A firm builds winding and packing machines and rents them out. Each needs a pneumatic guided cylinder with a pressure roller, which presses the roller on the moving web and draws it back for splices. Crews change with every hire. They run webs against one end of the roller, knock it sideways and leave the regulator wide open. Between hires the machine is hosed down.

The roller must stay parallel to the web under load. A fitter must be able to true it by hand at rest, and to change it with hand tools while the drive stays in the machine. Neither end of the stroke may knock, and the stopping must be adjustable to suit each job. The machine supplies filtered air and guards the nips.

| Need | Target or limit |
|---|---|
| Yearly volume | 200 |
| Stroke | 80 mm, up to 0.5 m/s |
| Pressing force at 6 bar, before friction | 1,870 N, anywhere along the roller |
| Highest air pressure | 12 bar; same places of load, no joint may open |
| Load across the stroke, at the contact line | 25 kg |
| Web | up to 180 mm wide, 5 m/s |
| Roller temperature | up to 70 °C |
| Alignment by hand | at least 1° each way |
| Size, drawn back | at most 450 × 280 × 150 mm |
| Mass | at most 18 kg |
| Washing | water drains off; no rust |
| Fixing to the machine | four M10 screws, 40 mm along the stroke by 80 mm across, from above or below |
| Air | G3/8 ports (ISO 228), 8 mm tube |
| Position switches | the firm's magnetic type: trips at 3 mT, clamps on a dovetail rib 5 mm wide at its top, 4 mm at its foot and 4.5 mm high |

The designer's answer:

**1. The load case that rules: a web at one end of the roller**

A 180 mm web needs a roller of about 210 mm. With 1,870 N at its very end, the couple is 1,870 × 0.105 = 196 N m, and twice that at 12 bar. The 25 kg adds 245 N across the stroke, far out in front when extended.

**2. Bore**

At 6 bar, a 63 mm bore gives 0.6 × 3,117 mm² = 1,870 N. The next standard bore down, 50 mm, gives 1,178 N. A 20 mm piston rod leaves 2,803 mm² for the return, or 1,682 N. That is ample, as it only carries the fork back.

**3. Who carries the couple**

A plain cylinder with the fork on its rod loses. The couple puts 32 × 196,000 / (π × 20³) = 250 MPa in the rod, and nothing stops the fork from turning. Rails beside a standard cylinder would work, but they add open tracks that collect adhesive and wash water.

I put two 25 mm guide rods, 125 mm apart, in a housing ahead of the barrel. A yoke ties them to the piston rod. Their free ends pass outside the 80 mm wide barrel, so they add no length.

- **Bushes.** Each rod runs in two PTFE-lined bushes with centres 66 mm apart. The couple gives 196 / 0.066 / 2 = 1,490 N a bush. Extended, the cross load adds 580 N, in the same direction if it acts along the roller, and the fork's weight about 160 N downward. Together that is at most 2,080 N on 25 × 25 mm, or 3.3 MPa.
- **Why not ball bushes.** They need hardened rods, and 304 stainless, which I want for washing, cannot be hardened by heat treatment.
- **Yoke joint.** Each guide rod takes 98 N m. An M14 screw at 85 N m clamps with about 30 kN on a face of 24 / 15 mm, which stays shut to about 125 N m.

**4. Stopping without a knock**

With 36 kg moving at 0.5 m/s there are 4.5 J to stop, plus the work of the air behind the piston.

- **Air cushions.** A 28 mm sleeve on each side of the piston enters a seal for the last 21 mm. The trapped air leaves past a needle that is set with a 3 mm key. Mean cushion pressure is (4.5 + 1,870 × 0.021) J / (2,502 mm² × 21 mm) = 8.3 bar. At 12 bar it is 15.8, with a higher peak, so the makers must confirm the cushion and piston seals for it.
- **Buffers.** Air alone fails on the first stroke after venting, so a polyurethane ring stands 1.5 mm proud of each piston face. At an estimated 7 kN/mm it stops the full load in 1.4 mm with about 10 kN. Buffers alone would give that blow on every stroke. Six slots in each let air onto the whole piston at the start.

The free length in the barrel is 112 − 2 × 5 (spigots) − 19 (piston) − 2 × 1.5 (buffers) = 80 mm.

**5. The roller and its fixed axle**

- **Roller.** It is 98 × 210 mm in aluminium, about 3.8 kg. In steel it would weigh 11 kg and bring the unit to nearly 23 kg. It stands 9 mm beyond the fork above and below and 10 mm ahead of it, so a web on the roller clears both cheeks.
- **Bearings.** At 5 m/s it turns at 974 rpm, which calls for ball bearings. Two sealed 6204s in 440C stainless steel carry 935 N each with a central web. With the load at the roller's end, one carries 1,870 × 199 / 188 = 1,980 N, or 3,960 N at 12 bar, against a static rating of about 5.2 kN: I take four fifths of the plain bearing's 6.5 kN, as stainless rings are rated lower. At 6 bar, with the load always at that end and a dynamic rating of about 10.2 kN, it lasts some (10,200 / 1,980)³ = 137 million turns, or 2,300 hours at full speed, and at 12 bar an eighth of that, so it is a wearing part; how many hours must it last on hire?
- **Warm fit.** From 20 to 70 °C an aluminium seat outgrows the ring by about 0.031 mm. The seats are therefore 0.037 mm tight, gauged to +0.007 / −0.010, and bonded with retaining compound and activator, as stainless steel sets it slowly. The bearings have C4 play, which in stainless steel may have to be made to order.
- **Axle.** It stands still, so its ends can be shaped for alignment. It is 431 stainless steel, which grows with the bearings' rings when warm; 304 would outgrow them by 0.007 mm and take most of the 0.010 mm in which they slide. A turning axle would need a sliding bearing block at one end.

**6. Truing by hand**

Shims under the fork would mean loosening bolts that the roller hides. Instead, the axle's far end is barrelled and pivots in a reamed hole. The near end has flats that slide in an upright slot. Two opposed M6 screws clamp it from above and below, 241 mm from the pivot, so 5 mm of travel gives 1.2°. The thrust goes through the flats into the cheek and not into the screws. Axle and cheeks are all stainless and could seize at the pivot and at the flats, so the axle is the harder and both places get paste; their wear is to be tested.

**7. A fork that comes apart from one side**

The fork is a back plate and two cheeks, all 10 mm 304 stainless steel, as bare steel would need oil after each wash. The thrust presses the cheeks onto the plate, so three M6 screws each mainly hold them against side loads. The 25 kg along the roller tips a cheek with 245 N × 58 mm = 14 N m; screws at 6 N m clamp with about 15 kN, which keeps its 10 mm foot shut to 15 kN × 10 mm / 6 = 25 N m. The force of a crew's knock is not given and must be agreed before release. A cheek stands 35 mm outside the yoke's edge. At 12 bar it bends the plate with 3,580 N × 35 mm, which is 94 MPa in an 80 × 10 mm section.

Each cheek slides along the axle onto two dowels through open slots. With the adjusters slackened, three screws free the near cheek and then the roller. The fork bolts' heads are 6.4 mm high in the 9 mm between plate and roller.

**8. Making 200 a year**

Casting tools do not suit this number, and most pieces are prismatic or round.

- **Housing, barrel, rear cap:** sawn from 6063 profile, machined and anodised. The profile gives the housing its sloped shoulders and the barrel its switch rib. All five bush seats are bored in one set-up, and each guide bore keeps one diameter from its front wiper to a rear shoulder.
- **Yoke:** milled from 6061 flat bar, its three rod seats bored in one set-up.
- **Rods:** 304 bar, turned at the ends and ground.
- **Piston and magnet holder:** turned in 6061, with two ring magnets shut between them.
- **Sleeves, needles, axle, roller, spacers, bush tubes:** turned.
- **Back plate:** sawn flat bar. **Cheeks and lugs:** laser cut, with the lugs tapped in line after welding and the welds pickled against rust.
- **Buffers:** moulded, with 1° of draft, as slots and a thin web are awkward to cut in soft material.
- **Bought:** bushes, seals, magnets, bearings, circlips, screws, dowels, plugs and two swivelling elbows for 8 mm tube. Both ports are on the fixed part, so no hose flexes. There are no cables on the unit.

**9. Assembly**

1. From the housing's front, press in the rear guide bushes, drop in the tubes, then press in the front guide bushes and the rod bush. Fit seals, wipers and needle.
2. Screw on the barrel. Stack sleeves, buffers, piston, magnets and holder on the rod and tighten the nut to 28 N m. Slide the piston in and close with the rear cap.
3. Push in the guide rods and screw on the yoke. Hold the guide rods by a key in their free ends and the piston rod by its flats.
4. Fit the elbows. Dowel and bolt the back plate to the yoke.
5. Fit the far cheek, the roller with its axle, then the near cheek, with paste on the pivot, the flats, the cheek screws and the adjusters. True the roller, lock the screws and set the cushions under load. Push in the plugs.

The rod seal comes out at the front once fork and yoke are off.

**10. Check against the brief**

| Target | Verdict |
|---|---|
| 1,870 N at 6 bar, anywhere | Force met before friction, but not yet shown at the roller's ends: 98 N m a rod, or 114 with the 25 kg along the roller, against about 125 at the yoke. That margin is thinner than the scatter of a screw tightened by torque, so the joint needs the stronger screws of the next row and is then to be tested. With the web at one end, bush friction may take 4 × 1,490 × 0.05 = 300 N |
| 12 bar, no joint opens | Missed at the roller's end: 196 N m a rod, or 212 with the 25 kg along the roller, opens the yoke joint slightly, though tipping it takes 30 kN × 12 mm = 360 N m. The guide rods must be thicker and their screws stronger, sized so that even the weakest clamp within the scatter keeps the face shut beyond 212 N m; bushes, housing and yoke grow with them, and 2.2 kg is left for that. The model that follows does not have this, and the yoke joint holds up its release |
| Roller parallel under load | To be tested: extended, with the web at one end, the rods bend by about 98,000 × 136 / (200,000 × 19,050) = 0.0035 rad, or 0.2°, and by 0.4° at 12 bar. Thicker rods will lessen this, but how much lean do the firm's webs bear? |
| 80 mm stroke | Met |
| 0.5 m/s, no knock | To be tested with the thicker rods: if they put all 2.2 kg on the slide, a buffer without air cushion needs 1.47 mm of its 1.5 at 6 bar. That is too close on an estimated stiffness, so the buffers must stand further out, and the barrel must be lengthened to keep the stroke |
| 25 kg across | Not yet shown at 6 bar, as it hangs on the yoke joint's thin margin. The bushes carry 3.3 MPa; at 12 bar they carry 5.7 MPa, and 5.7 MPa × 0.5 m/s = 2.9 MPa m/s is within the 3.6 or so that such bushes take for short spells, but the yoke joint opens as above |
| 180 mm web, 5 m/s | Width met, 206 mm of flat face; balance to be tested |
| 70 °C | To be tested: the loosest fits then rely on the bond |
| 1° each way | Met, 1.2° |
| Size | Met, 407 × 252 × 131 mm; 136 mm high at full alignment |
| 18 kg | About 15.8 kg estimated; to be weighed |
| Washing | Met for hosing with water: all that it reaches is stainless steel, aluminium, nickelled brass or plastic, and plugs close the pockets. The axle's 431 and the bearings' 440C can stain where a chlorine cleaner dries on them, so it must be rinsed off |
| Roller change | Met, drive left in place |
| M10 and G3/8 | Met; threads above and below |
| Switches | Rib met; about 5 mT estimated, to be tested |

One knock at the stroke's ends stays open. At 12 bar with no air cushion and the full load, a buffer needs about 1.8 mm and has 1.5, so metal meets. The machine needs a soft-start valve, which the firm has yet to confirm; without one, the buffers must be sized for 12 bar and the barrel lengthened to keep the stroke.

Trade-offs that I accept:

- The cheek screws sit 5 mm from the plate's ends, with 1.7 mm of metal outside each hole. They are loaded only along their axes.
- Fork, axle and bearings cost more in stainless than in plain steel.

The key sockets in the guide rods, the recesses above the needles, and M10 threads left open on top, would hold wash water. Polyurethane plugs close all of them and lift out for a key or a screw. Above the needles they grip in the key sockets, as the retainers leave only 1.4 mm of bore there, and the room left round each holds no more than a drop.

design.py (build123d, millimetres) builds the pieces and their assembly, and ends with product, the parts list, where each made piece names the folder of its shop programs. Its other words: bodies: what moves as one, the first standing still; joins: how the copies of a body hold; joints: a tree, each at 0 in the pose drawn; after: joints that move first; holds_by: the pair that keeps a setting, or hand, or load; flexible: thin and springy; stops: copies that meet at the end of a range; followers: pushed along until they touch; order: each copy with the way it comes from, and how far; show: about six seconds of the product at work; stands: false if it is held, hung or bolted down; mounted: what a wall, door or bench holds; comes_out: pulls right out; part_of: the larger machine; carries: the load of its use; yearly: how many are made in a year; spec: the ratings, loads, sizes and flows of such a product; drives: what moves each axis; tools: tool points with their payload; tolerances: datums, sizes and fits that matter, by piece. Part 1 of 2:

FILE: design.py
"""Guided air cylinder, 63 mm bore by 80 mm stroke, with a pressure roller in a steel fork.

X is the stroke, with the housing's front face at 0; Y runs along the roller; the ports face +Z.
"""

import math

from build123d import *


# Drive
BORE, STROKE = 63, 80
BAR, MOST_BAR = 6, 12  # working and highest air pressure
SLIDE_PLAY = 0.04  # off every sliding or slip-fitted shaft
LEAD_IN, SMALL_EDGE = 0.5, 0.3
DRILL_ANGLE = 140

# Threads, ISO 261 and ISO 228: diameter, pitch, tap drill
M6, M8, M10, M14 = (6, 1, 5), (8, 1.25, 6.8), (10, 1.5, 8.5), (14, 2, 12)
M6_FINE, M12_FINE, G3_8 = (6, 0.5, 5.5), (12, 1.25, 10.8), (16.66, 1.337, 15.25)
CLEARANCE = {6: 6.6, 8: 9, 10: 11, 14: 15}
DRILL_ON = 4  # pitches that a blind hole is drilled past its thread

# Guide housing
HOUSING_L, HOUSING_W, HOUSING_H = 105, 162, 84
TOP_FLAT_W, SHOULDER_ANGLE, SHOULDER_R = 102, 17, 10
MOUNT_X, MOUNT_PITCH_X, MOUNT_PITCH_Y, MOUNT_DEPTH = 19, 40, 80, 20
FRONT_PORT, FRONT_NEEDLE = (81, -12), (87.5, 14)
GUIDE_D, GUIDE_PITCH, GUIDE_OVERHANG = 25, 125, 88
GUIDE_LEAD, GUIDE_LEAD_ANGLE, GUIDE_END_R = 5, 10, 2  # the free end, which leads the rod through wipers and bushes
GUIDE_SOCKET, GUIDE_SOCKET_DEPTH, GUIDE_SOCKET_EDGE, GUIDE_PILOT_DEPTH = 14, 12, 1.3, 15  # in the free end, for the key that holds the rod against its screw
ROD_D = 20
BUSH_WALL, BUSH_L, BUSH_LEAD, BUSH_JOINT, BUSH_TIGHT = 1.5, 25, 1, 0.3, 0.05  # wrapped bushes, ISO 3547
BUSH_SHOULDER, BUSH_SUNK = 2, 1  # the land on which the rear guide bush stops; the front one's room behind its wiper
BUSH_TUBE_D, BUSH_TUBE_BORE = 27.9, 26  # stops the front guide bush, so that both share one bore that is cut from one end
ROD_ROOM = 0.5  # on the diameter, where a rod passes through aluminium
SEAL_SECTION = 4  # radial height of the cushion seals and the guide wipers
WIPER_AT, WIPER_W, WIPER_LEDGE = 1.5, 4, 1
CUP_W, CUP_GROOVE_W = 5.5, 6  # cushion seals
LIP_PRESS, PISTON_LIP_PRESS = 0.5, 0.6  # by which a free lip stands into the face that it seals
ROD_SEAL_D, ROD_SEAL_L, ROD_SEAL_DEPTH = 30, 10.7, 11.2  # seal and wiper in one, pushed in from the front
ROD_SEAL_BEAD_D, ROD_SEAL_BEAD_AT, ROD_SEAL_BEAD_W = 32.2, 2.5, 2.2  # the groove that its bead snaps into
SEAL_LEAD, SEAL_LEAD_ANGLE = 1, 30

# Barrel and rear cap
BARREL_L, BARREL_W, BARREL_H = 112, 80, 84
BARREL_CROWN_R, BARREL_SIDE_R, BARREL_CORNER_R = 170, 300, 9
BORE_LEAD, BORE_LEAD_ANGLE = 1.5, 30
VOID_R, VOID_W, VOID_ANGLE = 35.75, 3.5, 42  # four hollows in the profile's wall
RAIL_H, RAIL_W, RAIL_NECK, RAIL_R = 4.5, 5, 4, 0.5
CAP_L, CAP_EDGE = 41, 0.5
CAP_FLAT_X, CAP_FLAT_L, CAP_FLAT_Z, CAP_FLAT_ANGLE = 4.5, 28, 40, 30
REAR_PORT, REAR_NEEDLE = (18, 12), (23.5, -14)  # from the cap's joint face
COVER_PITCH = 56.5  # ISO 15552 screw square for a 63 mm bore
COVER_CBORE_D, COVER_CBORE_DEPTH, COVER_THREAD = 14, 11, 20
FRONT_SCREW_L, REAR_SCREW_L = 110, 45

# What both covers have: spigot, cushion pocket, port and needle seat
SPIGOT_L, SPIGOT_PLAY = 5, 0.06
BARREL_RING = (60.5, 1.5)  # O-ring, bore and cord
RING_GROOVE_AT, RING_GROOVE_W = 1.8, 2  # from the joint face
POCKET_D, POCKET_DEPTH = 30, 43  # from the spigot's face; close round the sleeve, to back the seal's heel
CUSHION_SEAL_AT, CUSHION_MOUTH_D = 1.5, 33  # the seal is folded in behind this ledge
PORT_THREAD, PORT_DEPTH = 10, 15  # G3/8, ISO 228
PASSAGE_D, PASSAGE_END_Z, BYPASS_D = 8, 4, 3
BYPASS_SLOT_L, BYPASS_SLOT_W, BYPASS_SLOT_DEPTH = 5, 4, 1.5  # keeps the bypass open under the buffer
NEEDLE_BORE, NEEDLE_BORE_DEPTH = 8, 12
NEEDLE_LEAD_ANGLE = 20  # ISO 3601-2 lead-in for the needle's O-rings, at the mouth and again under the retainer's groove
NEEDLE_THREAD_END, NEEDLE_SEAT_AT, BYPASS_AT = 21.5, 26, 23.5  # below the top face
CLIP_WIRE, CLIP_GAP, CLIP_AT, CLIP_GROOVE_W = 0.8, 3, 1.8, 0.9  # DIN 7993 B8

# Cushion needle, from its top down
NEEDLE_PLAY, NEEDLE_HEAD_L, NEEDLE_EDGE = 0.1, 6.6, 0.2
NEEDLE_SOCKET, NEEDLE_SOCKET_DEPTH, NEEDLE_PILOT_DEPTH = 3, 2.5, 3.5
SCRAPER_RING, SCRAPER_AT, SCRAPER_GROOVE_W = (6.5, 1), 1.2, 1.4
NEEDLE_RING, NEEDLE_RING_AT = (5.5, 1.5), 3.6
NEEDLE_RELIEF_D, NEEDLE_RELIEF_W, NEEDLE_THREAD_L = 5.2, 1.4, 8  # one diameter stays engaged when fully open
NEEDLE_STEM_D, NEEDLE_TIP_D, NEEDLE_CONE_L = 4, 2, 5
NEEDLE_TURNS, NEEDLE_OPEN = 5, 1  # turns from shut to the retainer, and as set

# Plugs against wash water: stem, its length, head, its height; stems for key sockets are drawn at the socket's size and moulded 0.3 mm over it, to grip
GUIDE_PLUG = (GUIDE_SOCKET, 14.5, 19, 2)
MOUNT_PLUG = (M10[0], 8, 14, 2)
NEEDLE_PLUG = (NEEDLE_SOCKET, 3.3, 7, 5.2)  # grips in the needle's socket, and its head passes through the retainer

# Piston, from its front face back
PISTON_D, RECESS_D, RECESS_DEPTH = 62.4, 49, 2.5  # a recess in each face takes a buffer
PISTON_SEAL_D, PISTON_SEAL_AT, PISTON_SEAL_W, PISTON_GROOVE_W = 53, 2, 4.2, 4.5
MAGNET_AT, MAGNET_D, MAGNET_BORE, MAGNET_T, MAGNET_PLAY = 8, 61.5, 50, 2, 0.3  # 5 mT on the rail, where a switch needs 3
WEAR_RING_BORE, WEAR_RING_W, WEAR_RING_GAP, WEAR_RING_PLAY = 59, 4, 2, 0.1
WEAR_RING_AT, WEAR_GROOVE_W = 1.2, 4.2
JOURNAL_D, GASKET_RING, GASKET_SEAT_D, GASKET_AT = 14, (14, 1.5), 16.4, 6  # a closed groove in the piston's bore
SLEEVE_D, SLEEVE_L, SLEEVE_NOSE_D, SLEEVE_NOSE_L = 28, 30, 25, 3  # cushions the last 21 mm
SLEEVE_NECK_D, SLEEVE_NECK_L = 24, 1.5  # pinches the buffer's web
ROD_RELIEF_D, ROD_RELIEF_W, ROD_THREAD_L, ROD_THREAD_EDGE = 10.2, 4, 14.5, 1
ROD_LEAD, ROD_LEAD_ANGLE = 2, 20  # eases the rod through its seal, and the journal through the gasket
ROD_FLATS, ROD_FLAT_L, ROD_FLAT_RAMP = 17, 6.5, 30  # for a spanner; the ramp spares the seal's lip

# End buffers, polyurethane of 92 Shore A, about 7 kN/mm: with no air cushion, one stops slide and payload from 0.5 m/s in 1.4 mm, with 10 kN
BUFFER_D, BUFFER_PAD_BORE = 48, 37  # the pads land on solid metal, outside the cushion seal's groove
BUFFER_T, BUFFER_DRAFT = 4, 1
BUFFER_BORE, BUFFER_WEB = 23.4, 1.8  # drawn free: the web is stretched over the sleeve's neck
BUFFER_PADS, BUFFER_SLOT_W = 6, 3  # the slots let the air onto the whole piston at the start of a stroke

# Yoke
YOKE_T, YOKE_W, YOKE_H, YOKE_GAP, YOKE_EDGE_R = 20, 160, 82, 10, 1
SEAT_DEPTH, YOKE_CBORE_D, YOKE_CBORE_DEPTH = 5, 18, 10.5
YOKE_SCREW_L, ROD_TAP_DEPTH = 25, 24  # M10, into the piston rod
GUIDE_CBORE_D, GUIDE_CBORE_DEPTH = 23, 8.5
GUIDE_SCREW_L, GUIDE_TAP_DEPTH = 30, 28  # M14 at 30 kN keeps a guide rod's face shut to 127 N m; the full thrust at one end of the roller asks 98
FORK_PITCH_Y, FORK_PITCH_Z, FORK_BOLT_L = 80, 40, 30  # the bolts end flush in the yoke's rear face
PLATE_DOWEL, PLATE_DOWEL_PITCH = (8, 14), 60  # ISO 2338 m6 in the yoke's H7 holes, captive under the back plate
PLATE_SLOT_L = 9  # the near dowel places the back plate in an H7 hole; the far one only clocks it, in a slot along their line
DOWEL_ROOM = 0.5  # under each end of a dowel

# Fork
FORK_W, FORK_H, FORK_T = 240, 80, 10
CHEEK_L, CHEEK_CORNER = 97, 20
CHEEK_SCREW_PITCH, CHEEK_SCREW_L, CHEEK_THREAD = 26, 25, 16
CHEEK_DOWEL = (4, 12)  # m6 in the back plate, midway between the screws
DOWEL_SLOT_PLAY = 0.05  # across every dowel slot; a cheek slides onto its dowels along the axle, and stops on them
AXLE_X = 58  # ahead of the back plate
SLOT_W, SLOT_L, SLOT_R = 14, 32, 3  # the axle's crown lands in the slot's end before its edges meet the corners
PIVOT_D, PIVOT_PLAY, PIVOT_CROWN_R = 16, 0.05, 50  # barrelled, so that the axle tilts in the far cheek without shake
LUG_W, LUG_L, LUG_T, LUG_CORNER, LUG_HOLE = 20, 12, 6, 5, 6
LUG_FLARE, LUG_LAND = 2, 0.5  # the root flares into the cheek where the weld beads lie
ADJUSTER_L, ADJUST = 45, 5  # M6 screws; travel each way

# Roller
ROLLER_D, ROLLER_L, ROLLER_EDGE = 98, 210, 2
ROLLER_BORE = 30
BEARING_D, BEARING_W, BEARING_RING_D, BEARING_SUNK = 47, 14, 28.6, 4  # stainless 6204-2RS C4, ISO 15
BEARING_TIGHT = 0.037  # as the outer ring turns under the load and the seat outgrows it by 0.031 at 70 C
BEARING_SEAT_BAND = [-0.01, 0.007]  # fine-turned and gauged: larger strains the bond when hot, smaller takes up the bearing's play
BOND_W, BOND_GAP = 6, 0.05  # a band midway in each seat keeps the retaining compound, which holds the ring when hot
BEARING_FLOAT = 0.25  # on each side of an inner ring, so that the two bearings never clamp each other
SHOULDER_D, SHOULDER_DEPTH = 41, 2  # clears the inner ring
AXLE_D, AXLE_OUT, AXLE_EDGE = 20, 10, 1
AXLE_BODY_D, AXLE_FLAT_PLAY, AXLE_END_PLAY, AXLE_FIT = 26, 0.1, 0.5, 0.01
SPACER_D, SPACER_L, SPACER_EDGE = 26, 4, 0.3
CIRCLIP_T, CIRCLIP_GROOVE_D, CIRCLIP_GROOVE_W = 1.2, 19, 1.3  # DIN 471 for a 20 mm shaft
CIRCLIP_B, CIRCLIP_LUG, CIRCLIP_HOLE, CIRCLIP_GAP = 2.6, 4, 2, 3.6

# Push-in elbow, 3/8 thread for 8 mm tube
ELBOW_TUBE, ELBOW_ORIFICE, ELBOW_THREAD_L, ELBOW_THREAD_OUT = 8, 6, 8, 1.5
ELBOW_HEX, ELBOW_HEX_H, ELBOW_STEM_L = 17, 6, 5
ELBOW_LEG_D, ELBOW_BEND_D, ELBOW_SOCKET_D, ELBOW_AXIS_H = 15, 14, 16, 22
ELBOW_SOCKET_AT, ELBOW_BODY_END, ELBOW_RIB = 7.5, 20, 1
ELBOW_RING_D, ELBOW_RING_L, ELBOW_COLLAR_D, ELBOW_COLLAR_T, ELBOW_REACH = 14.5, 2, 14, 2.4, 25
ELBOW_SLEEVE_L, ELBOW_SLEEVE_T = 5, 1
FRONT_ELBOW_ANGLE, REAR_ELBOW_ANGLE, ELBOW_HEX_ANGLE = -23, -3, 25

# Standard fasteners
SOCKET_HEAD = {6: (10, 6, 5, 3.3), 8: (13, 8, 6, 4.4), 10: (16, 10, 8, 5.5), 14: (21, 8, 10, 5.3)}  # ISO 4762, M14 DIN 7984: head, its height, key, key depth
HEXAGON = {6: (10, 4, 5.2), 10: (16, 6.4, 8.4), 12: (18, 7.5, 10.8)}  # ISO 4017 and 4032: flats, head, nut
SPRING_WASHER = {6: (9.9, 1.6, 1.6), 12: (21.1, 4, 2.5)}  # DIN 7980 and 127: outside, section, thickness
TIP_EDGE = 0.6

# Places that follow from the sizes
AXIS_Z = AXLE_D / 2 + ADJUSTER_L + HEXAGON[6][1]
CAP_X = HOUSING_L + BARREL_L
BUFFER_OUT = BUFFER_T - RECESS_DEPTH
PISTON_L = BARREL_L - STROKE - 2 * (SPIGOT_L + BUFFER_OUT)
PISTON_X = CAP_X - SPIGOT_L - BUFFER_OUT - PISTON_L
HOLDER_AT = MAGNET_AT + 2 * MAGNET_T + MAGNET_PLAY
HOLDER_L = PISTON_L - HOLDER_AT
CUSHION_SEAL_D = SLEEVE_D + 2 * SEAL_SECTION
ROD_BUSH_X = ROD_SEAL_DEPTH + LEAD_IN
GUIDE_BUSH_X = WIPER_AT + WIPER_W + BUSH_SUNK
GUIDE_SHOULDER_X = HOUSING_L - WIPER_AT - WIPER_W - BUSH_SHOULDER
BUSH_TUBE_L = GUIDE_SHOULDER_X - GUIDE_BUSH_X - 2 * BUSH_L
YOKE_X = -YOKE_GAP - YOKE_T
ROD_X = -YOKE_GAP - SEAT_DEPTH
GUIDE_L = HOUSING_L + GUIDE_OVERHANG - ROD_X
ROD_SHOULDER = PISTON_X + RECESS_DEPTH - SLEEVE_L - ROD_X
ROD_THREAD_AT = ROD_SHOULDER + 2 * (SLEEVE_L - RECESS_DEPTH) + PISTON_L
ROD_L = ROD_THREAD_AT + ROD_THREAD_L
CLIP_GROOVE_D = NEEDLE_BORE + CLIP_WIRE
NEEDLE_SHUT = CLIP_AT + CLIP_WIRE / 2 + NEEDLE_TURNS * M6_FINE[1]
NEEDLE_SUNK = NEEDLE_SHUT - NEEDLE_OPEN * M6_FINE[1]
NEEDLE_THREAD_AT = NEEDLE_HEAD_L + NEEDLE_RELIEF_W
NEEDLE_L = NEEDLE_SEAT_AT - NEEDLE_SHUT + NEEDLE_CONE_L * (BYPASS_D - NEEDLE_TIP_D) / (NEEDLE_STEM_D - NEEDLE_TIP_D)
PLATE_X = YOKE_X - FORK_T
ROLLER_X = PLATE_X - AXLE_X
CHEEK_Y = (FORK_W - FORK_T) / 2
ADJUSTER_Y = -FORK_W / 2 - LUG_HOLE
AXLE_SHOULDER = FORK_W / 2 - FORK_T - AXLE_END_PLAY
BEARING_Y = ROLLER_L / 2 - BEARING_SUNK - BEARING_W
AXLE_BODY_Y = BEARING_Y - BEARING_FLOAT
CIRCLIP_Y = BEARING_Y + BEARING_W + SPACER_L + BEARING_FLOAT
SIDES = (-1, 1)
GUIDE_Y = [s * GUIDE_PITCH / 2 for s in SIDES]
MOUNT_HOLES = [(MOUNT_X + k * MOUNT_PITCH_X, s * MOUNT_PITCH_Y / 2) for k in (0, 1) for s in SIDES]
COVER_HOLES = [(s * COVER_PITCH / 2, t * COVER_PITCH / 2) for s in SIDES for t in SIDES]
FORK_HOLES = [(s * FORK_PITCH_Y / 2, t * FORK_PITCH_Z / 2) for s in SIDES for t in SIDES]
PLATE_DOWEL_Y = [s * PLATE_DOWEL_PITCH / 2 for s in SIDES]
CHEEK_SCREW_Z = [k * CHEEK_SCREW_PITCH for k in (-1, 0, 1)]
CHEEK_DOWEL_Z = [s * CHEEK_SCREW_PITCH / 2 for s in SIDES]

UP, DOWN = (Align.CENTER, Align.CENTER, Align.MIN), (Align.CENTER, Align.CENTER, Align.MAX)
REARWARD, FORWARD, FARWARD, NEARWARD, UNDER = (0, 90, 0), (0, -90, 0), (-90, 0, 0), (90, 0, 0), (180, 0, 0)  # where a piece's z points


def tan(degrees):
    return math.tan(math.radians(degrees))


def drill_point(d):
    return d / 2 / tan(DRILL_ANGLE / 2)


def half_section(*points):
    """Half of a round piece's section, as (diameter, z)."""
    with BuildSketch(Plane.XZ) as section:
        with BuildLine():
            Polyline([(d / 2, z) for d, z in points], close=True)
        make_face()
    return section.sketch


def round_cut(*points):
    """A stepped hole from z = 0 down, as (diameter, depth)."""
    last_d, last_depth = points[-1]
    flat_floor = [(0, -last_depth)] if last_d else []
    with BuildPart() as hole:
        revolve(half_section((0, 0), *[(d, -depth) for d, depth in points], *flat_floor), Axis.Z)
    return hole.part


def mouth(d, edge=LEAD_IN):
    return [(d + 2 * edge, 0), (d, edge)]


def tapped_hole(thread, depth):
    d, pitch, core = thread
    drilled = depth + DRILL_ON * pitch
    return round_cut(*mouth(d, pitch / 4), (d, depth), (core, depth), (core, drilled), (0, drilled + drill_point(core)))


def flat_hole(d, depth, edge=LEAD_IN):
    return round_cut(*mouth(d, edge), (d, depth))


def dowel_depth(dowel):
    return dowel[1] / 2 + DOWEL_ROOM


def dowel_hole(dowel):
    return flat_hole(dowel[0], dowel_depth(dowel), dowel[0] / 16)


def groove(root, outside, at, width):
    """The ring that a groove takes out, from z = at up."""
    with BuildPart() as ring:
        with BuildSketch(Plane.XY.offset(at)):
            Circle(outside / 2)
            Circle(root / 2, mode=Mode.SUBTRACT)
        extrude(amount=width)
    return ring.part


def wiper_seat(rod):
    d = rod + 2 * SEAL_SECTION
    lip = d - 2 * WIPER_LEDGE
    return [*mouth(lip), (lip, WIPER_AT), (d, WIPER_AT), (d, WIPER_AT + WIPER_W)]


def guide_bore():
    """A guide rod's way from the front: the wiper's groove, one H7 bore for both bushes, and the shoulder that stops them."""
    seat, floor, way = GUIDE_D + 2 * BUSH_WALL, WIPER_AT + WIPER_W, GUIDE_D + ROD_ROOM
    return round_cut(*wiper_seat(GUIDE_D), (seat + 2 * LEAD_IN, floor), (seat, floor + LEAD_IN), (seat, GUIDE_SHOULDER_X), (way, GUIDE_SHOULDER_X), (way, HOUSING_L))


def rod_bore():
    """The piston rod's way from the front: the seal's seat with the groove for its bead, then the bush's H7 seat and shoulder."""
    way, seat, bead_end, bush_end = ROD_D + ROD_ROOM, ROD_D + 2 * BUSH_WALL, ROD_SEAL_BEAD_AT + ROD_SEAL_BEAD_W, ROD_BUSH_X + BUSH_L
    pocket_floor = HOUSING_L + SPIGOT_L - POCKET_DEPTH
    return round_cut((ROD_SEAL_D + 2 * SEAL_LEAD * tan(SEAL_LEAD_ANGLE), 0), (ROD_SEAL_D, SEAL_LEAD), (ROD_SEAL_D, ROD_SEAL_BEAD_AT),
                     (ROD_SEAL_BEAD_D, ROD_SEAL_BEAD_AT), (ROD_SEAL_BEAD_D, bead_end), (ROD_SEAL_D, bead_end), (ROD_SEAL_D, ROD_SEAL_DEPTH),
                     (seat + 2 * LEAD_IN, ROD_SEAL_DEPTH), (seat, ROD_BUSH_X), (seat, bush_end), (way, bush_end), (way, pocket_floor - LEAD_IN), (way + 2 * LEAD_IN, pocket_floor))


def cover_screw_hole(length):
    """Counterbored, with its mouth broken."""
    return round_cut(*mouth(COVER_CBORE_D, SMALL_EDGE), (COVER_CBORE_D, COVER_CBORE_DEPTH), (CLEARANCE[8], COVER_CBORE_DEPTH), (CLEARANCE[8], length))


def spigot():
    """Centres the barrel and carries its O-ring; it stands on the joint face."""
    with BuildPart() as boss:
        Cylinder((BORE - SPIGOT_PLAY) / 2, SPIGOT_L, align=UP)
        chamfer(boss.edges().group_by(Axis.Z)[-1], LEAD_IN)
        add(groove(BARREL_RING[0], BORE, RING_GROOVE_AT, RING_GROOVE_W), mode=Mode.SUBTRACT)
    return boss.part


def cushion_pocket():
    end = CUSHION_SEAL_AT + CUP_GROOVE_W
    return round_cut(*mouth(CUSHION_MOUTH_D), (CUSHION_MOUTH_D, CUSHION_SEAL_AT), (CUSHION_SEAL_D, CUSHION_SEAL_AT), (CUSHION_SEAL_D, end), (POCKET_D, end), (POCKET_D, POCKET_DEPTH))


def port(top):
    """G3/8 port in a face at that height, and its passage down to the cushion pocket."""
    d, pitch, core = G3_8
    return round_cut(*mouth(d, pitch / 4), (d, PORT_THREAD), (core, PORT_THREAD), (core, PORT_DEPTH), (PASSAGE_D, PORT_DEPTH), (PASSAGE_D, top - PASSAGE_END_Z), (0, top - PASSAGE_END_Z + drill_point(PASSAGE_D)))


def needle_seat(top):
    """Retainer groove between two lead-ins, O-ring bore, thread, chamber, and the orifice down to the cushion pocket."""
    d, _, core = M6_FINE
    lead, a, b = (CLIP_GROOVE_D - NEEDLE_BORE) / 2 / tan(NEEDLE_LEAD_ANGLE), CLIP_AT - CLIP_GROOVE_W / 2, CLIP_AT + CLIP_GROOVE_W / 2
    return round_cut((CLIP_GROOVE_D, 0), (NEEDLE_BORE, lead), (NEEDLE_BORE, a), (CLIP_GROOVE_D, a), (CLIP_GROOVE_D, b), (NEEDLE_BORE, b + lead), (NEEDLE_BORE, NEEDLE_BORE_DEPTH),
                     (d, NEEDLE_BORE_DEPTH), (d, NEEDLE_THREAD_END), (core, NEEDLE_THREAD_END), (core, NEEDLE_SEAT_AT),
                     (BYPASS_D, NEEDLE_SEAT_AT), (BYPASS_D, top - PASSAGE_END_Z), (0, top - PASSAGE_END_Z + drill_point(BYPASS_D)))


def bypass(length):
    """Leads the trapped air from the spigot's face to the needle."""
    return round_cut((BYPASS_D, 0), (BYPASS_D, length), (0, length + drill_point(BYPASS_D)))


def bypass_slot(y, z):
    """Runs from the bypass's mouth toward the port face, out past the buffer."""
    with BuildSketch() as slot, Locations((y, z + BYPASS_SLOT_L / 2)):
        SlotCenterToCenter(BYPASS_SLOT_L, BYPASS_SLOT_W, rotation=90)
    return slot.sketch


def shouldered_outline(width, height):
    """Flat above and below, and sloped to round shoulders so that water runs off."""
    side = height / 2 - (width - TOP_FLAT_W) / 2 * tan(SHOULDER_ANGLE)
    with BuildSketch() as outline:
        with BuildLine():
            Polyline((0, height / 2), (TOP_FLAT_W / 2, height / 2), (width / 2, side), (width / 2, -side), (TOP_FLAT_W / 2, -height / 2), (0, -height / 2))
            mirror(about=Plane.YZ)
        make_face()
        corners = outline.vertices().group_by(Axis.X)
        fillet(corners[0] + corners[-1], SHOULDER_R)
    return outline.sketch


def barrel_outline():
    """A square with crowned sides and round corners."""
    with BuildSketch() as outline:
        Rectangle(2 * BARREL_H, 2 * BARREL_H)
        for s in SIDES:
            with Locations((0, s * (BARREL_H / 2 - BARREL_CROWN_R))):
                Circle(BARREL_CROWN_R, mode=Mode.INTERSECT)
            with Locations((s * (BARREL_W / 2 - BARREL_SIDE_R), 0)):
                Circle(BARREL_SIDE_R, mode=Mode.INTERSECT)
        fillet(outline.vertices(), BARREL_CORNER_R)
    return outline.sketch


def barrel_section():
    """The extruded section. The sensor rail is a dovetailed rib of it, blended in at the root."""
    crown = BARREL_H / 2
    with BuildSketch() as section:
        add(barrel_outline())
        with BuildLine():
            Polyline((-RAIL_NECK / 2, crown - RAIL_R), (RAIL_NECK / 2, crown - RAIL_R), (RAIL_W / 2, crown + RAIL_H), (-RAIL_W / 2, crown + RAIL_H), close=True)
        make_face()
        fillet(section.vertices().filter_by(lambda v: 0 < abs(v.X) < RAIL_W and v.Y > 0), RAIL_R)
        for angle in range(0, 360, 90):
            SlotArc(CenterArc((0, 0), VOID_R, angle - VOID_ANGLE / 2, VOID_ANGLE, mode=Mode.PRIVATE), VOID_W, mode=Mode.SUBTRACT)
    return section.sketch


def make_guide_housing():
    top, spigot_face = HOUSING_H / 2, HOUSING_L + SPIGOT_L
    with BuildPart() as housing:
        with BuildSketch(Plane.YZ):
            add(shouldered_outline(HOUSING_W, HOUSING_H))
        extrude(amount=HOUSING_L)
        with Locations(Location((HOUSING_L, 0, 0), REARWARD)):
            add(spigot())
        with Locations(Location((spigot_face, 0, 0), REARWARD)):
            add(cushion_pocket(), mode=Mode.SUBTRACT)
        with Locations(Location((0, 0, 0), FORWARD)):
            add(rod_bore(), mode=Mode.SUBTRACT)
        with Locations(*[Location((0, y, 0), FORWARD) for y in GUIDE_Y]):
            add(guide_bore(), mode=Mode.SUBTRACT)
        with Locations(*[Location((HOUSING_L, y, 0), REARWARD) for y in GUIDE_Y]):
            add(round_cut(*wiper_seat(GUIDE_D)), mode=Mode.SUBTRACT)
        with Locations(Plane.YZ.reverse()), Locations(*COVER_HOLES):
            add(cover_screw_hole(HOUSING_L), mode=Mode.SUBTRACT)
        with Locations(*[Location((x, y, top)) for x, y in MOUNT_HOLES]):
            add(tapped_hole(M10, MOUNT_DEPTH), mode=Mode.SUBTRACT)
        with Locations(*[Location((x, y, -top), UNDER) for x, y in MOUNT_HOLES]):
            add(tapped_hole(M10, MOUNT_DEPTH), mode=Mode.SUBTRACT)
        with Locations((*FRONT_PORT, top)):
            add(port(top), mode=Mode.SUBTRACT)
        with Locations((*FRONT_NEEDLE, top)):
            add(needle_seat(top), mode=Mode.SUBTRACT)
        with Locations(Location((spigot_face, FRONT_NEEDLE[1], top - BYPASS_AT), REARWARD)):
            add(bypass(spigot_face - FRONT_NEEDLE[0]), mode=Mode.SUBTRACT)
        with BuildSketch(Plane.YZ.offset(spigot_face)):
            add(bypass_slot(FRONT_NEEDLE[1], top - BYPASS_AT))
        extrude(amount=-BYPASS_SLOT_DEPTH, mode=Mode.SUBTRACT)
    return housing.part


def make_barrel():
    d, pitch, core = M8
    with BuildPart() as barrel:
        with BuildSketch(Plane.YZ):
            add(barrel_section())
        extrude(amount=BARREL_L)
        for end, way in ((0, FORWARD), (BARREL_L, REARWARD)):
            with Locations(Location((end, 0, 0), way)):
                add(round_cut((BORE + 2 * BORE_LEAD * tan(BORE_LEAD_ANGLE), 0), (BORE, BORE_LEAD), (BORE, BARREL_L / 2)), mode=Mode.SUBTRACT)
                with Locations(*COVER_HOLES):  # screw channels, tapped at both ends
                    add(round_cut(*mouth(d, pitch / 4), (d, COVER_THREAD), (core, COVER_THREAD), (core, BARREL_L / 2)), mode=Mode.SUBTRACT)
    return barrel.part


def make_rear_cap():
    rise = BARREL_H / 2 - CAP_FLAT_Z + LEAD_IN
    with BuildPart() as cap:
        with BuildSketch(Plane.YZ):
            add(barrel_outline())
        extrude(amount=CAP_L)
        chamfer(cap.edges().group_by(Axis.X)[-1], CAP_EDGE)
        with BuildSketch(Plane.XZ):  # the flat for port and needle
            with Locations((CAP_FLAT_X + CAP_FLAT_L / 2, CAP_FLAT_Z)):
                Trapezoid(CAP_FLAT_L + 2 * rise * tan(CAP_FLAT_ANGLE), rise, 90 - CAP_FLAT_ANGLE, rotation=180, align=(Align.CENTER, Align.MAX))
        extrude(amount=BARREL_H / 2, both=True, mode=Mode.SUBTRACT)
        with Locations(Location((0, 0, 0), FORWARD)):
            add(spigot())
        with Locations(Location((-SPIGOT_L, 0, 0), FORWARD)):
            add(cushion_pocket(), mode=Mode.SUBTRACT)
        with Locations(Plane.YZ.offset(CAP_L)), Locations(*COVER_HOLES):
            add(cover_screw_hole(CAP_L), mode=Mode.SUBTRACT)
        with Locations((*REAR_PORT, CAP_FLAT_Z)):
            add(port(CAP_FLAT_Z), mode=Mode.SUBTRACT)
        with Locations((*REAR_NEEDLE, CAP_FLAT_Z)):
            add(needle_seat(CAP_FLAT_Z), mode=Mode.SUBTRACT)
        with Locations(Location((-SPIGOT_L, REAR_NEEDLE[1], CAP_FLAT_Z - BYPASS_AT), FORWARD)):
            add(bypass(SPIGOT_L + REAR_NEEDLE[0]), mode=Mode.SUBTRACT)
        with BuildSketch(Plane.YZ.offset(-SPIGOT_L)):
            add(bypass_slot(REAR_NEEDLE[1], CAP_FLAT_Z - BYPASS_AT))
        extrude(amount=BYPASS_SLOT_DEPTH, mode=Mode.SUBTRACT)
    return cap.part


def make_cushion_needle():
    head, d = NEEDLE_BORE - NEEDLE_PLAY, M6_FINE[0]
    thread_end, run_out = NEEDLE_THREAD_AT + NEEDLE_THREAD_L, (d - NEEDLE_RELIEF_D) / 2
    with BuildPart() as needle:
        revolve(half_section((0, 0), (head - 2 * NEEDLE_EDGE, 0), (head, -NEEDLE_EDGE), (head, NEEDLE_EDGE - NEEDLE_HEAD_L), (head - 2 * NEEDLE_EDGE, -NEEDLE_HEAD_L),
                             (d, -NEEDLE_HEAD_L), (d, run_out - thread_end), (NEEDLE_RELIEF_D, -thread_end), (NEEDLE_STEM_D, -thread_end),
                             (NEEDLE_STEM_D, NEEDLE_CONE_L - NEEDLE_L), (NEEDLE_TIP_D, -NEEDLE_L), (0, -NEEDLE_L)), Axis.Z)
        add(groove(SCRAPER_RING[0], NEEDLE_BORE, -SCRAPER_AT - SCRAPER_GROOVE_W, SCRAPER_GROOVE_W), mode=Mode.SUBTRACT)
        add(groove(NEEDLE_RING[0], NEEDLE_BORE, -NEEDLE_RING_AT - RING_GROOVE_W, RING_GROOVE_W), mode=Mode.SUBTRACT)
        add(groove(NEEDLE_RELIEF_D, NEEDLE_BORE, -NEEDLE_THREAD_AT, NEEDLE_RELIEF_W), mode=Mode.SUBTRACT)
        add(round_cut((NEEDLE_SOCKET, 0), (NEEDLE_SOCKET, NEEDLE_PILOT_DEPTH), (0, NEEDLE_PILOT_DEPTH + drill_point(NEEDLE_SOCKET))), mode=Mode.SUBTRACT)
        with BuildSketch():
            RegularPolygon(NEEDLE_SOCKET / 2, 6, major_radius=False)
        extrude(amount=-NEEDLE_SOCKET_DEPTH, mode=Mode.SUBTRACT)
    return needle.part


def buffer_recess(length):
    """The recess for a buffer, and the bore for the rod with a lead-in at each end."""
    return round_cut(*mouth(RECESS_D, SMALL_EDGE), (RECESS_D, RECESS_DEPTH), (JOURNAL_D + 2 * LEAD_IN, RECESS_DEPTH), (JOURNAL_D, RECESS_DEPTH + LEAD_IN),
                     (JOURNAL_D, length - LEAD_IN), (JOURNAL_D + 2 * LEAD_IN, length))


def make_piston():
    hub = MAGNET_BORE - MAGNET_PLAY
    with BuildPart() as piston:
        revolve(half_section((0, 0), (PISTON_D - 2 * LEAD_IN, 0), (PISTON_D, LEAD_IN), (PISTON_D, MAGNET_AT),
                             (hub, MAGNET_AT), (hub, HOLDER_AT - LEAD_IN), (hub - 2 * LEAD_IN, HOLDER_AT), (0, HOLDER_AT)), Axis.Z)
        with Locations(Location((0, 0, 0), UNDER)):
            add(buffer_recess(HOLDER_AT), mode=Mode.SUBTRACT)
        add(groove(PISTON_SEAL_D, BORE, PISTON_SEAL_AT, PISTON_GROOVE_W), mode=Mode.SUBTRACT)
        with Locations((0, 0, GASKET_AT)):
            Cylinder(GASKET_SEAT_D / 2, RING_GROOVE_W, align=UP, mode=Mode.SUBTRACT)
    return piston.part


def make_magnet_holder():
    with BuildPart() as holder:
        Cylinder(PISTON_D / 2, HOLDER_L, align=UP)
        chamfer(holder.edges().group_by(Axis.Z)[-1], LEAD_IN)
        with Locations((0, 0, HOLDER_L)):
            add(buffer_recess(HOLDER_L), mode=Mode.SUBTRACT)
        add(groove(WEAR_RING_BORE, BORE, WEAR_RING_AT, WEAR_GROOVE_W), mode=Mode.SUBTRACT)
    return holder.part


def make_buffer():
    lean = 2 * tan(BUFFER_DRAFT)
    with BuildPart() as buffer:
        revolve(half_section((BUFFER_BORE, 0), (BUFFER_D, 0), (BUFFER_D - lean * BUFFER_T, BUFFER_T), (BUFFER_PAD_BORE, BUFFER_T),
                             (BUFFER_PAD_BORE - lean * (BUFFER_T - BUFFER_WEB), BUFFER_WEB), (BUFFER_BORE, BUFFER_WEB)), Axis.Z)
        with BuildSketch(Plane.XY.offset(BUFFER_WEB)), PolarLocations(BUFFER_D / 2, BUFFER_PADS, start_angle=180 / BUFFER_PADS):
            Rectangle(BUFFER_D - SLEEVE_D, BUFFER_SLOT_W)
        extrude(amount=BUFFER_T, mode=Mode.SUBTRACT)
    return buffer.part


def make_cushion_sleeve():
    with BuildPart() as sleeve:
        revolve(half_section((JOURNAL_D + 2 * SMALL_EDGE, 0), (SLEEVE_NECK_D - 2 * SMALL_EDGE, 0), (SLEEVE_NECK_D, SMALL_EDGE), (SLEEVE_NECK_D, SLEEVE_NECK_L),
                             (SLEEVE_D, SLEEVE_NECK_L), (SLEEVE_D, SLEEVE_L - SLEEVE_NOSE_L), (SLEEVE_NOSE_D, SLEEVE_L),
                             (JOURNAL_D + 2 * LEAD_IN, SLEEVE_L), (JOURNAL_D, SLEEVE_L - LEAD_IN), (JOURNAL_D, SMALL_EDGE)), Axis.Z)
    return sleeve.part


def make_bush_tube():
    with BuildPart() as tube:
        Cylinder(BUSH_TUBE_D / 2, BUSH_TUBE_L, align=UP)
        chamfer(tube.edges().group_by(Axis.Z)[-1], SMALL_EDGE)
        Hole(BUSH_TUBE_BORE / 2)
    return tube.part


def rod_blank(d, length, lead, angle, thread, depth):
    """A ground rod whose front end has a lead-in of that length and angle, and is tapped for the screw that holds it to the yoke."""
    with BuildPart() as rod:
        Cylinder((d - SLIDE_PLAY) / 2, length, align=UP)
        chamfer(rod.edges().group_by(Axis.Z)[0], lead * tan(angle), lead, reference=rod.faces().sort_by(Axis.Z)[0])
        with Locations(Location((0, 0, 0), UNDER)):
            add(tapped_hole(thread, depth), mode=Mode.SUBTRACT)
    return rod.part


def make_guide_rod():
    with BuildPart() as rod:
        add(rod_blank(GUIDE_D, GUIDE_L, LEAD_IN, 45, M14, GUIDE_TAP_DEPTH))
        chamfer(rod.edges().group_by(Axis.Z)[-1], GUIDE_LEAD * tan(GUIDE_LEAD_ANGLE), GUIDE_LEAD, reference=rod.faces().sort_by(Axis.Z)[-1])
        fillet(rod.edges().group_by(Axis.Z)[-1], GUIDE_END_R)
        with Locations((0, 0, GUIDE_L)):
            add(round_cut(*mouth(GUIDE_SOCKET, GUIDE_SOCKET_EDGE), (GUIDE_SOCKET, GUIDE_PILOT_DEPTH), (0, GUIDE_PILOT_DEPTH + drill_point(GUIDE_SOCKET))), mode=Mode.SUBTRACT)
        with BuildSketch(Plane.XY.offset(GUIDE_L)):
            RegularPolygon(GUIDE_SOCKET / 2, 6, major_radius=False)
        extrude(amount=-GUIDE_SOCKET_DEPTH, mode=Mode.SUBTRACT)
    return rod.part


def make_piston_rod():
    journal, d, relief_at, flat_end = JOURNAL_D - SLIDE_PLAY, M12_FINE[0], ROD_THREAD_AT - ROD_RELIEF_W, SEAT_DEPTH + ROD_FLAT_L
    with BuildPart() as rod:
        add(rod_blank(ROD_D, ROD_SHOULDER, ROD_LEAD, ROD_LEAD_ANGLE, M10, ROD_TAP_DEPTH))
        revolve(half_section((0, ROD_SHOULDER), (journal, ROD_SHOULDER), (journal, relief_at - (journal - d) / 2 / tan(ROD_LEAD_ANGLE)), (d, relief_at), (d, ROD_L - ROD_THREAD_EDGE),
                             (d - 2 * ROD_THREAD_EDGE, ROD_L), (0, ROD_L)), Axis.Z)
        add(groove(ROD_RELIEF_D, JOURNAL_D, relief_at, ROD_RELIEF_W), mode=Mode.SUBTRACT)
        with BuildSketch(Plane.YZ):  # spanner flats
            with BuildLine():
                Polyline((ROD_D / 2, SEAT_DEPTH), (ROD_FLATS / 2, SEAT_DEPTH), (ROD_FLATS / 2, flat_end),
                         (ROD_D / 2, flat_end + (ROD_D - ROD_FLATS) / 2 / tan(ROD_FLAT_RAMP)), close=True)
            make_face()
            mirror(about=Plane.YZ)
        extrude(amount=ROD_D / 2, both=True, mode=Mode.SUBTRACT)
    return rod.part


def make_yoke():
    d, pitch, _ = M10
    with BuildPart() as yoke:
        with BuildSketch(Plane.YZ):
            add(shouldered_outline(YOKE_W, YOKE_H))
        extrude(amount=YOKE_T)
        fillet(yoke.edges().group_by(Axis.X)[-1], YOKE_EDGE_R)
        for places, rod, screw, cbore, depth in ((GUIDE_Y, GUIDE_D, M14, GUIDE_CBORE_D, GUIDE_CBORE_DEPTH), ([0], ROD_D, M10, YOKE_CBORE_D, YOKE_CBORE_DEPTH)):
            with Locations(*[Location((YOKE_T, y, 0), REARWARD) for y in places]):
                add(flat_hole(rod, SEAT_DEPTH), mode=Mode.SUBTRACT)
            with Locations(*[Location((0, y, 0), FORWARD) for y in places]):
                CounterBoreHole(CLEARANCE[screw[0]] / 2, cbore / 2, depth)
        with Locations(*[Location((x, y, z), way) for x, way in ((0, FORWARD), (YOKE_T, REARWARD)) for y, z in FORK_HOLES]):
            add(flat_hole(d, YOKE_T / 2, pitch / 4), mode=Mode.SUBTRACT)
        with Locations(*[Location((0, y, 0), FORWARD) for y in PLATE_DOWEL_Y]):
            add(dowel_hole(PLATE_DOWEL), mode=Mode.SUBTRACT)
    return yoke.part


def plate_slot():
    """The far dowel's slot, in the back plate's yoke side."""
    with BuildSketch() as slot, Locations((PLATE_DOWEL_Y[1], 0)):
        SlotOverall(PLATE_SLOT_L, PLATE_DOWEL[0] + DOWEL_SLOT_PLAY)
    return slot.sketch


def make_back_plate():
    with BuildPart() as plate:
        Box(FORK_T, FORK_W, FORK_H, align=(Align.MIN, Align.CENTER, Align.CENTER))
        with Locations(Plane.YZ):
            with Locations(*FORK_HOLES):
                Hole(CLEARANCE[10] / 2)
            with Locations(*[(s * CHEEK_Y, z) for s in SIDES for z in CHEEK_SCREW_Z]):
                Hole(CLEARANCE[6] / 2)
        with Locations(Location((FORK_T, PLATE_DOWEL_Y[0], 0), REARWARD)):
            add(dowel_hole(PLATE_DOWEL), mode=Mode.SUBTRACT)
        with BuildSketch(Plane.YZ.offset(FORK_T)):
            add(plate_slot())
        extrude(amount=-dowel_depth(PLATE_DOWEL), mode=Mode.SUBTRACT)
        chamfer(plate.edges(Select.LAST).group_by(Axis.X)[-1], LEAD_IN)
        with Locations(*[Location((0, s * CHEEK_Y, z), FORWARD) for s in SIDES for z in CHEEK_DOWEL_Z]):
            add(dowel_hole(CHEEK_DOWEL), mode=Mode.SUBTRACT)
    return plate.part


def cheek_blank(inward):
    """The edge that meets the back plate lies at x = 0; its dowel slots open toward the roller, on that side in y."""
    half, face = (CHEEK_DOWEL[0] + DOWEL_SLOT_PLAY) / 2, inward * FORK_T / 2
    with BuildPart() as cheek:
        with BuildSketch(Plane.XZ) as outline:
            Rectangle(CHEEK_L, FORK_H, align=(Align.MAX, Align.CENTER))
            chamfer(outline.vertices().group_by(Axis.X)[0], CHEEK_CORNER)
        extrude(amount=FORK_T / 2, both=True)
        with Locations(*[Location((0, 0, z), REARWARD) for z in CHEEK_SCREW_Z]):
            add(tapped_hole(M6, CHEEK_THREAD), mode=Mode.SUBTRACT)
        with BuildSketch(Plane.YZ), Locations(*[(0, z) for z in CHEEK_DOWEL_Z]):
            Circle(half)
            flank = [(0, half), (face - inward * LEAD_IN, half), (face, half + LEAD_IN)]
            Polygon(*[*flank, *[(y, -z) for y, z in flank[::-1]]][::-inward], align=None)
        extrude(amount=-dowel_depth(CHEEK_DOWEL), mode=Mode.SUBTRACT)
    return cheek.part


def make_near_cheek():
    with BuildPart() as cheek:
        add(cheek_blank(1))
        with BuildSketch(Plane.XZ), Locations((-AXLE_X, 0)):
            RectangleRounded(SLOT_W, SLOT_L, SLOT_R)
        extrude(amount=FORK_T, both=True, mode=Mode.SUBTRACT)
    return cheek.part


def make_far_cheek():
    with BuildPart() as cheek:
        add(cheek_blank(-1))
        with Locations(Location((-AXLE_X, -FORK_T / 2, 0), NEARWARD)):
            add(flat_hole(PIVOT_D, FORK_T), mode=Mode.SUBTRACT)
    return cheek.part


def make_lug():
    with BuildPart() as lug:
        with BuildSketch() as outline:
            with Locations((0, LUG_HOLE)):
                Rectangle(LUG_W, LUG_L, align=(Align.CENTER, Align.MAX))
            chamfer(outline.vertices().group_by(Axis.Y)[0], LUG_CORNER)
            with Locations((0, LUG_HOLE)):
                Rectangle(LUG_W + 2 * LUG_FLARE, LUG_LAND, align=(Align.CENTER, Align.MAX))
            with Locations((0, LUG_HOLE - LUG_LAND - LUG_FLARE / 2)):
                Trapezoid(LUG_W + 2 * LUG_FLARE, LUG_FLARE, 45, rotation=180)
        extrude(amount=-LUG_T)
        add(flat_hole(M6[0], LUG_T, M6[1] / 4), mode=Mode.SUBTRACT)
    return lug.part


def bond_band():
    """The relief midway in a bearing's seat, as (diameter, depth)."""
    seat, band, middle = BEARING_D - BEARING_TIGHT, BEARING_D + BOND_GAP, BEARING_SUNK + BEARING_W / 2
    return [(seat, middle - BOND_W / 2), (band, middle - BOND_W / 2 + LEAD_IN), (band, middle + BOND_W / 2 - LEAD_IN), (seat, middle + BOND_W / 2)]


def make_roller():
    seat, floor = BEARING_D - BEARING_TIGHT, BEARING_SUNK + BEARING_W
    with BuildPart() as roller:
        Cylinder(ROLLER_D / 2, ROLLER_L)
        chamfer(roller.edges().filter_by(GeomType.CIRCLE), ROLLER_EDGE)
        with Locations(Location((0, 0, ROLLER_L / 2)), Location((0, 0, -ROLLER_L / 2), UNDER)):
            add(round_cut(*mouth(seat, 2 * LEAD_IN), *bond_band(), (seat, floor), (SHOULDER_D, floor), (SHOULDER_D, floor + SHOULDER_DEPTH),
                          (ROLLER_BORE, floor + SHOULDER_DEPTH), (ROLLER_BORE, ROLLER_L / 2)), mode=Mode.SUBTRACT)
    return roller.part


def pivot_d(z):
    """The barrelled pivot's diameter there; it is largest midway in the far cheek."""
    return PIVOT_D - PIVOT_PLAY - 2 * (PIVOT_CROWN_R - math.sqrt(PIVOT_CROWN_R**2 - (z + CHEEK_Y) ** 2))

def make_axle():
    """The end with the flats points to +z; the pivot is at the other."""
    d, near, far = AXLE_D - AXLE_FIT, FORK_W / 2 + AXLE_OUT, -FORK_W / 2
    crown = [(pivot_d(z) / 2, z) for z in (far + AXLE_EDGE, -CHEEK_Y, -AXLE_SHOULDER)]
    with BuildPart() as axle:
        revolve(half_section((0, -AXLE_SHOULDER), (d - 2 * LEAD_IN, -AXLE_SHOULDER), (d, LEAD_IN - AXLE_SHOULDER), (d, near - AXLE_EDGE), (d - 2 * AXLE_EDGE, near), (0, near)), Axis.Z)
        with BuildSketch(Plane.XZ):  # the pivot
            with BuildLine():
                ThreePointArc(*crown)
                Polyline(crown[-1], (0, -AXLE_SHOULDER), (0, far), (crown[0][0] - AXLE_EDGE, far), crown[0])
            make_face()
        revolve(axis=Axis.Z)
        Cylinder(AXLE_BODY_D / 2, 2 * AXLE_BODY_Y)
        for at in (CIRCLIP_Y, -CIRCLIP_Y - CIRCLIP_GROOVE_W):
            add(groove(CIRCLIP_GROOVE_D, AXLE_D, at, CIRCLIP_GROOVE_W), mode=Mode.SUBTRACT)
        with Locations(*[(s * (SLOT_W - AXLE_FLAT_PLAY + AXLE_D) / 2, 0, AXLE_SHOULDER) for s in SIDES]):
            Box(AXLE_D, AXLE_D, near - AXLE_SHOULDER, align=UP, mode=Mode.SUBTRACT)
    return axle.part


def make_spacer():
    with BuildPart() as spacer:
        Cylinder(SPACER_D / 2, SPACER_L, align=UP)
        chamfer(spacer.edges().group_by(Axis.Z)[-1], SPACER_EDGE)
        with Locations((0, 0, SPACER_L)):
            add(flat_hole(AXLE_D + AXLE_FLAT_PLAY, SPACER_L, SPACER_EDGE), mode=Mode.SUBTRACT)
    return spacer.part


# Bought parts


def hexagon(flats, height):
    with BuildPart() as body:
        with BuildSketch():
            RegularPolygon(flats / 2, 6, major_radius=False)
        extrude(amount=height)
        corners = flats / math.cos(math.radians(30)) + 0.1
        edge = (corners - flats) / 2 * tan(30)
        revolve(half_section((0, 0), (flats - 0.1, 0), (corners, edge), (corners, height - edge), (flats - 0.1, height), (0, height)), Axis.Z, mode=Mode.INTERSECT)
    return body.part


def shank(d, length):
    with BuildPart() as body:
        Cylinder(d / 2, length, align=DOWN)
        chamfer(body.edges().group_by(Axis.Z)[0], TIP_EDGE)
    return body.part


def make_socket_screw(d, length):
    head, height, key, key_depth = SOCKET_HEAD[d]
    with BuildPart() as screw:
        Cylinder(head / 2, height, align=UP)
        chamfer(screw.edges().group_by(Axis.Z)[-1], height / 12)
        add(shank(d, length))
        with BuildSketch(Plane.XY.offset(height)):
            RegularPolygon(key / 2, 6, major_radius=False)
        extrude(amount=-key_depth, mode=Mode.SUBTRACT)
    return screw.part


def make_hexagon_screw(d, length):
    with BuildPart() as screw:
        add(hexagon(*HEXAGON[d][:2]))
        add(shank(d, length))
    return screw.part


def make_nut(d):
    with BuildPart() as nut:
        add(hexagon(HEXAGON[d][0], HEXAGON[d][2]))
        Hole(d / 2)
    return nut.part


def make_spring_washer(d):
    outside, section, thick = SPRING_WASHER[d]
    with BuildPart() as washer:
        Cylinder(outside / 2, thick, align=UP)
        Hole(outside / 2 - section)
        with Locations(Location((outside / 2, 0, thick / 2), (30, 0, 0))):
            Box(outside / 2, section / 8, 4 * thick, mode=Mode.SUBTRACT)
    return washer.part


def make_dowel(d, length):
    with BuildPart() as dowel:
        Cylinder(d / 2, length, align=UP)
        chamfer(dowel.edges().filter_by(GeomType.CIRCLE), d / 10)
    return dowel.part


def make_plug(d, length, head, height):
    """Push-in; its head lies on the face round the hole, at z = 0."""
    with BuildPart() as plug:
        Cylinder(head / 2, height, align=UP)
        Cylinder(d / 2, length, align=DOWN)
        chamfer(plug.edges().group_by(Axis.Z)[-1], SMALL_EDGE)
        chamfer(plug.edges().group_by(Axis.Z)[0], SMALL_EDGE)
    return plug.part


def make_o_ring(bore, cord):
    with BuildPart() as ring:
        Torus((bore + cord) / 2, cord / 2)
    return ring.part


def make_snap_ring(bore, wire, gap):
    angle = math.degrees(2 * math.asin(gap / bore))
    with BuildPart() as ring:
        Torus(bore / 2, wire / 2, major_angle=360 - angle, rotation=(0, 0, angle / 2))
    return ring.part


def make_wrapped_bush(bore):
    outside = bore + 2 * BUSH_WALL + BUSH_TIGHT
    with BuildPart() as bush:
        Cylinder(outside / 2, BUSH_L, align=UP)
        chamfer(bush.edges().filter_by(GeomType.CIRCLE), BUSH_LEAD, BUSH_LEAD * tan(20), reference=bush.faces().filter_by(GeomType.CYLINDER)[0])
        Hole(bore / 2)
        with Locations((0, -outside / 2, 0)):
            Box(BUSH_JOINT, outside, 3 * BUSH_L, mode=Mode.SUBTRACT)
    return bush.part


def make_cup_seal(bore):
    """A U-cup, drawn free: its heel is at z = 0 and its lips open to +z."""
    w = 2 * SEAL_SECTION
    press = 2 * LIP_PRESS / w
    shape = [(0.5, 0.55), (0.3, 1), (0.08, 1), (-press, 0.85), (0.05, 0.4), (0.05, 0), (0.95, 0), (0.95, 0.4), (1 + press, 0.85), (0.92, 1), (0.7, 1)]
    with BuildPart() as seal:
        revolve(half_section(*[(bore + u * w, v * CUP_W) for u, v in shape]), Axis.Z)
    return seal.part


def make_rod_seal():
    """Drawn free: the wiping lip is at z = 0, the bead lies in its groove, and the sealing lips open to +z."""
    w, bead, bead_end = ROD_SEAL_D - ROD_D, ROD_SEAL_BEAD_AT, ROD_SEAL_BEAD_AT + ROD_SEAL_BEAD_W
    press, root, lip, out = 2 * LIP_PRESS / w, ROD_SEAL_L - CUP_W / 2, ROD_SEAL_L - LEAD_IN, (ROD_SEAL_BEAD_D - ROD_D) / w
    shape = [(-press, 0), (0.1, 0), (0.5, bead), (out, bead), (out, bead + ROD_SEAL_BEAD_W / 2), (0.96, bead_end), (0.96, root), (1 + press, lip), (0.92, ROD_SEAL_L), (0.7, ROD_SEAL_L),
             (0.5, root), (0.3, ROD_SEAL_L), (0.08, ROD_SEAL_L), (-press, lip), (0.04, root), (0.1, bead_end), (0, bead / 2)]
    with BuildPart() as seal:
        revolve(half_section(*[(ROD_D + u * w, z) for u, z in shape]), Axis.Z)
    return seal.part


def make_wiper(rod):
    """Its heel is at z = 0, and its lip reaches the housing's face."""
    outside, lip, reach = rod + 2 * SEAL_SECTION, rod + SEAL_SECTION, WIPER_W + WIPER_AT
    with BuildPart() as wiper:
        revolve(half_section((rod + WIPER_LEDGE, 0), (outside, 0), (outside, WIPER_W), (lip + WIPER_LEDGE, WIPER_W), (rod + WIPER_LEDGE, reach),
                             (rod - 2 * LIP_PRESS, reach), (rod, WIPER_W), (rod + WIPER_LEDGE, WIPER_W / 2)), Axis.Z)
    return wiper.part


def make_piston_seal():
    """Double-acting, with a lip to each side."""
    w = BORE + 2 * PISTON_LIP_PRESS - PISTON_SEAL_D
    shape = [(0, 0), (0.45, 0), (0.6, 0.25), (0.8, 0), (0.92, 0), (1, 0.15), (0.86, 0.5), (1, 0.85), (0.92, 1), (0.8, 1), (0.6, 0.75), (0.45, 1), (0, 1)]
    with BuildPart() as seal:
        revolve(half_section(*[(PISTON_SEAL_D + u * w, v * PISTON_SEAL_W) for u, v in shape]), Axis.Z)
    return seal.part


def make_wear_ring():
    outside = BORE - WEAR_RING_PLAY
    with BuildPart() as ring:
        Cylinder(outside / 2, WEAR_RING_W, align=UP)
        Hole(WEAR_RING_BORE / 2)
        with Locations(Location((0, outside / 2, WEAR_RING_W / 2), (0, 45, 0))):
            Box(WEAR_RING_GAP, 2 * (BORE - WEAR_RING_BORE), 4 * WEAR_RING_W, mode=Mode.SUBTRACT)
    return ring.part


def make_magnet():
    with BuildPart() as magnet:
        Cylinder(MAGNET_D / 2, MAGNET_T, align=UP)
        Hole(MAGNET_BORE / 2)
    return magnet.part


def make_bearing_inner():
    with BuildPart() as ring:
        Cylinder(BEARING_RING_D / 2, BEARING_W, align=UP)
        Hole(AXLE_D / 2)
    return ring.part


def make_bearing_outer():
    """Balls, cage and seals are drawn as part of this ring"""
    with BuildPart() as ring:
        Cylinder(BEARING_D / 2, BEARING_W, align=UP)
        chamfer(ring.edges().filter_by(GeomType.CIRCLE), SPACER_EDGE)
        Hole(BEARING_RING_D / 2 + 0.1)
    return ring.part


def make_circlip():
    inner, across = CIRCLIP_GROOVE_D / 2, (CIRCLIP_GAP + CIRCLIP_LUG) / 2
    with BuildPart() as ring:
        with BuildSketch():
            with Locations((0, 0.2 * CIRCLIP_B)):
                Circle(inner + 0.8 * CIRCLIP_B)
            with Locations(*[(s * across, -0.6 * inner) for s in SIDES]):
                Rectangle(CIRCLIP_LUG, inner + CIRCLIP_LUG, align=(Align.CENTER, Align.MAX))
            Circle(inner + CIRCLIP_LUG, mode=Mode.INTERSECT)
            Circle(inner, mode=Mode.SUBTRACT)
            Rectangle(CIRCLIP_GAP, inner + 2 * CIRCLIP_LUG, align=(Align.CENTER, Align.MAX), mode=Mode.SUBTRACT)
            with Locations(*[(s * across, -math.sqrt((inner + CIRCLIP_LUG - CIRCLIP_HOLE) ** 2 - across**2)) for s in SIDES]):
                Circle(CIRCLIP_HOLE / 2, mode=Mode.SUBTRACT)
        extrude(amount=CIRCLIP_T)
    return ring.part


def make_elbow_stud():
    """The port's face is at z = 0; the coated thread seals in the port and stands a little out of it."""
    with BuildPart() as stud:
        with Locations((0, 0, ELBOW_THREAD_OUT)):
            add(shank(G3_8[0], ELBOW_THREAD_L + ELBOW_THREAD_OUT))
            add(hexagon(ELBOW_HEX, ELBOW_HEX_H))
            Cylinder(ELBOW_ORIFICE / 2 + ELBOW_SLEEVE_T, ELBOW_HEX_H + ELBOW_STEM_L, align=UP)
        Hole(ELBOW_ORIFICE / 2)
    return stud.part
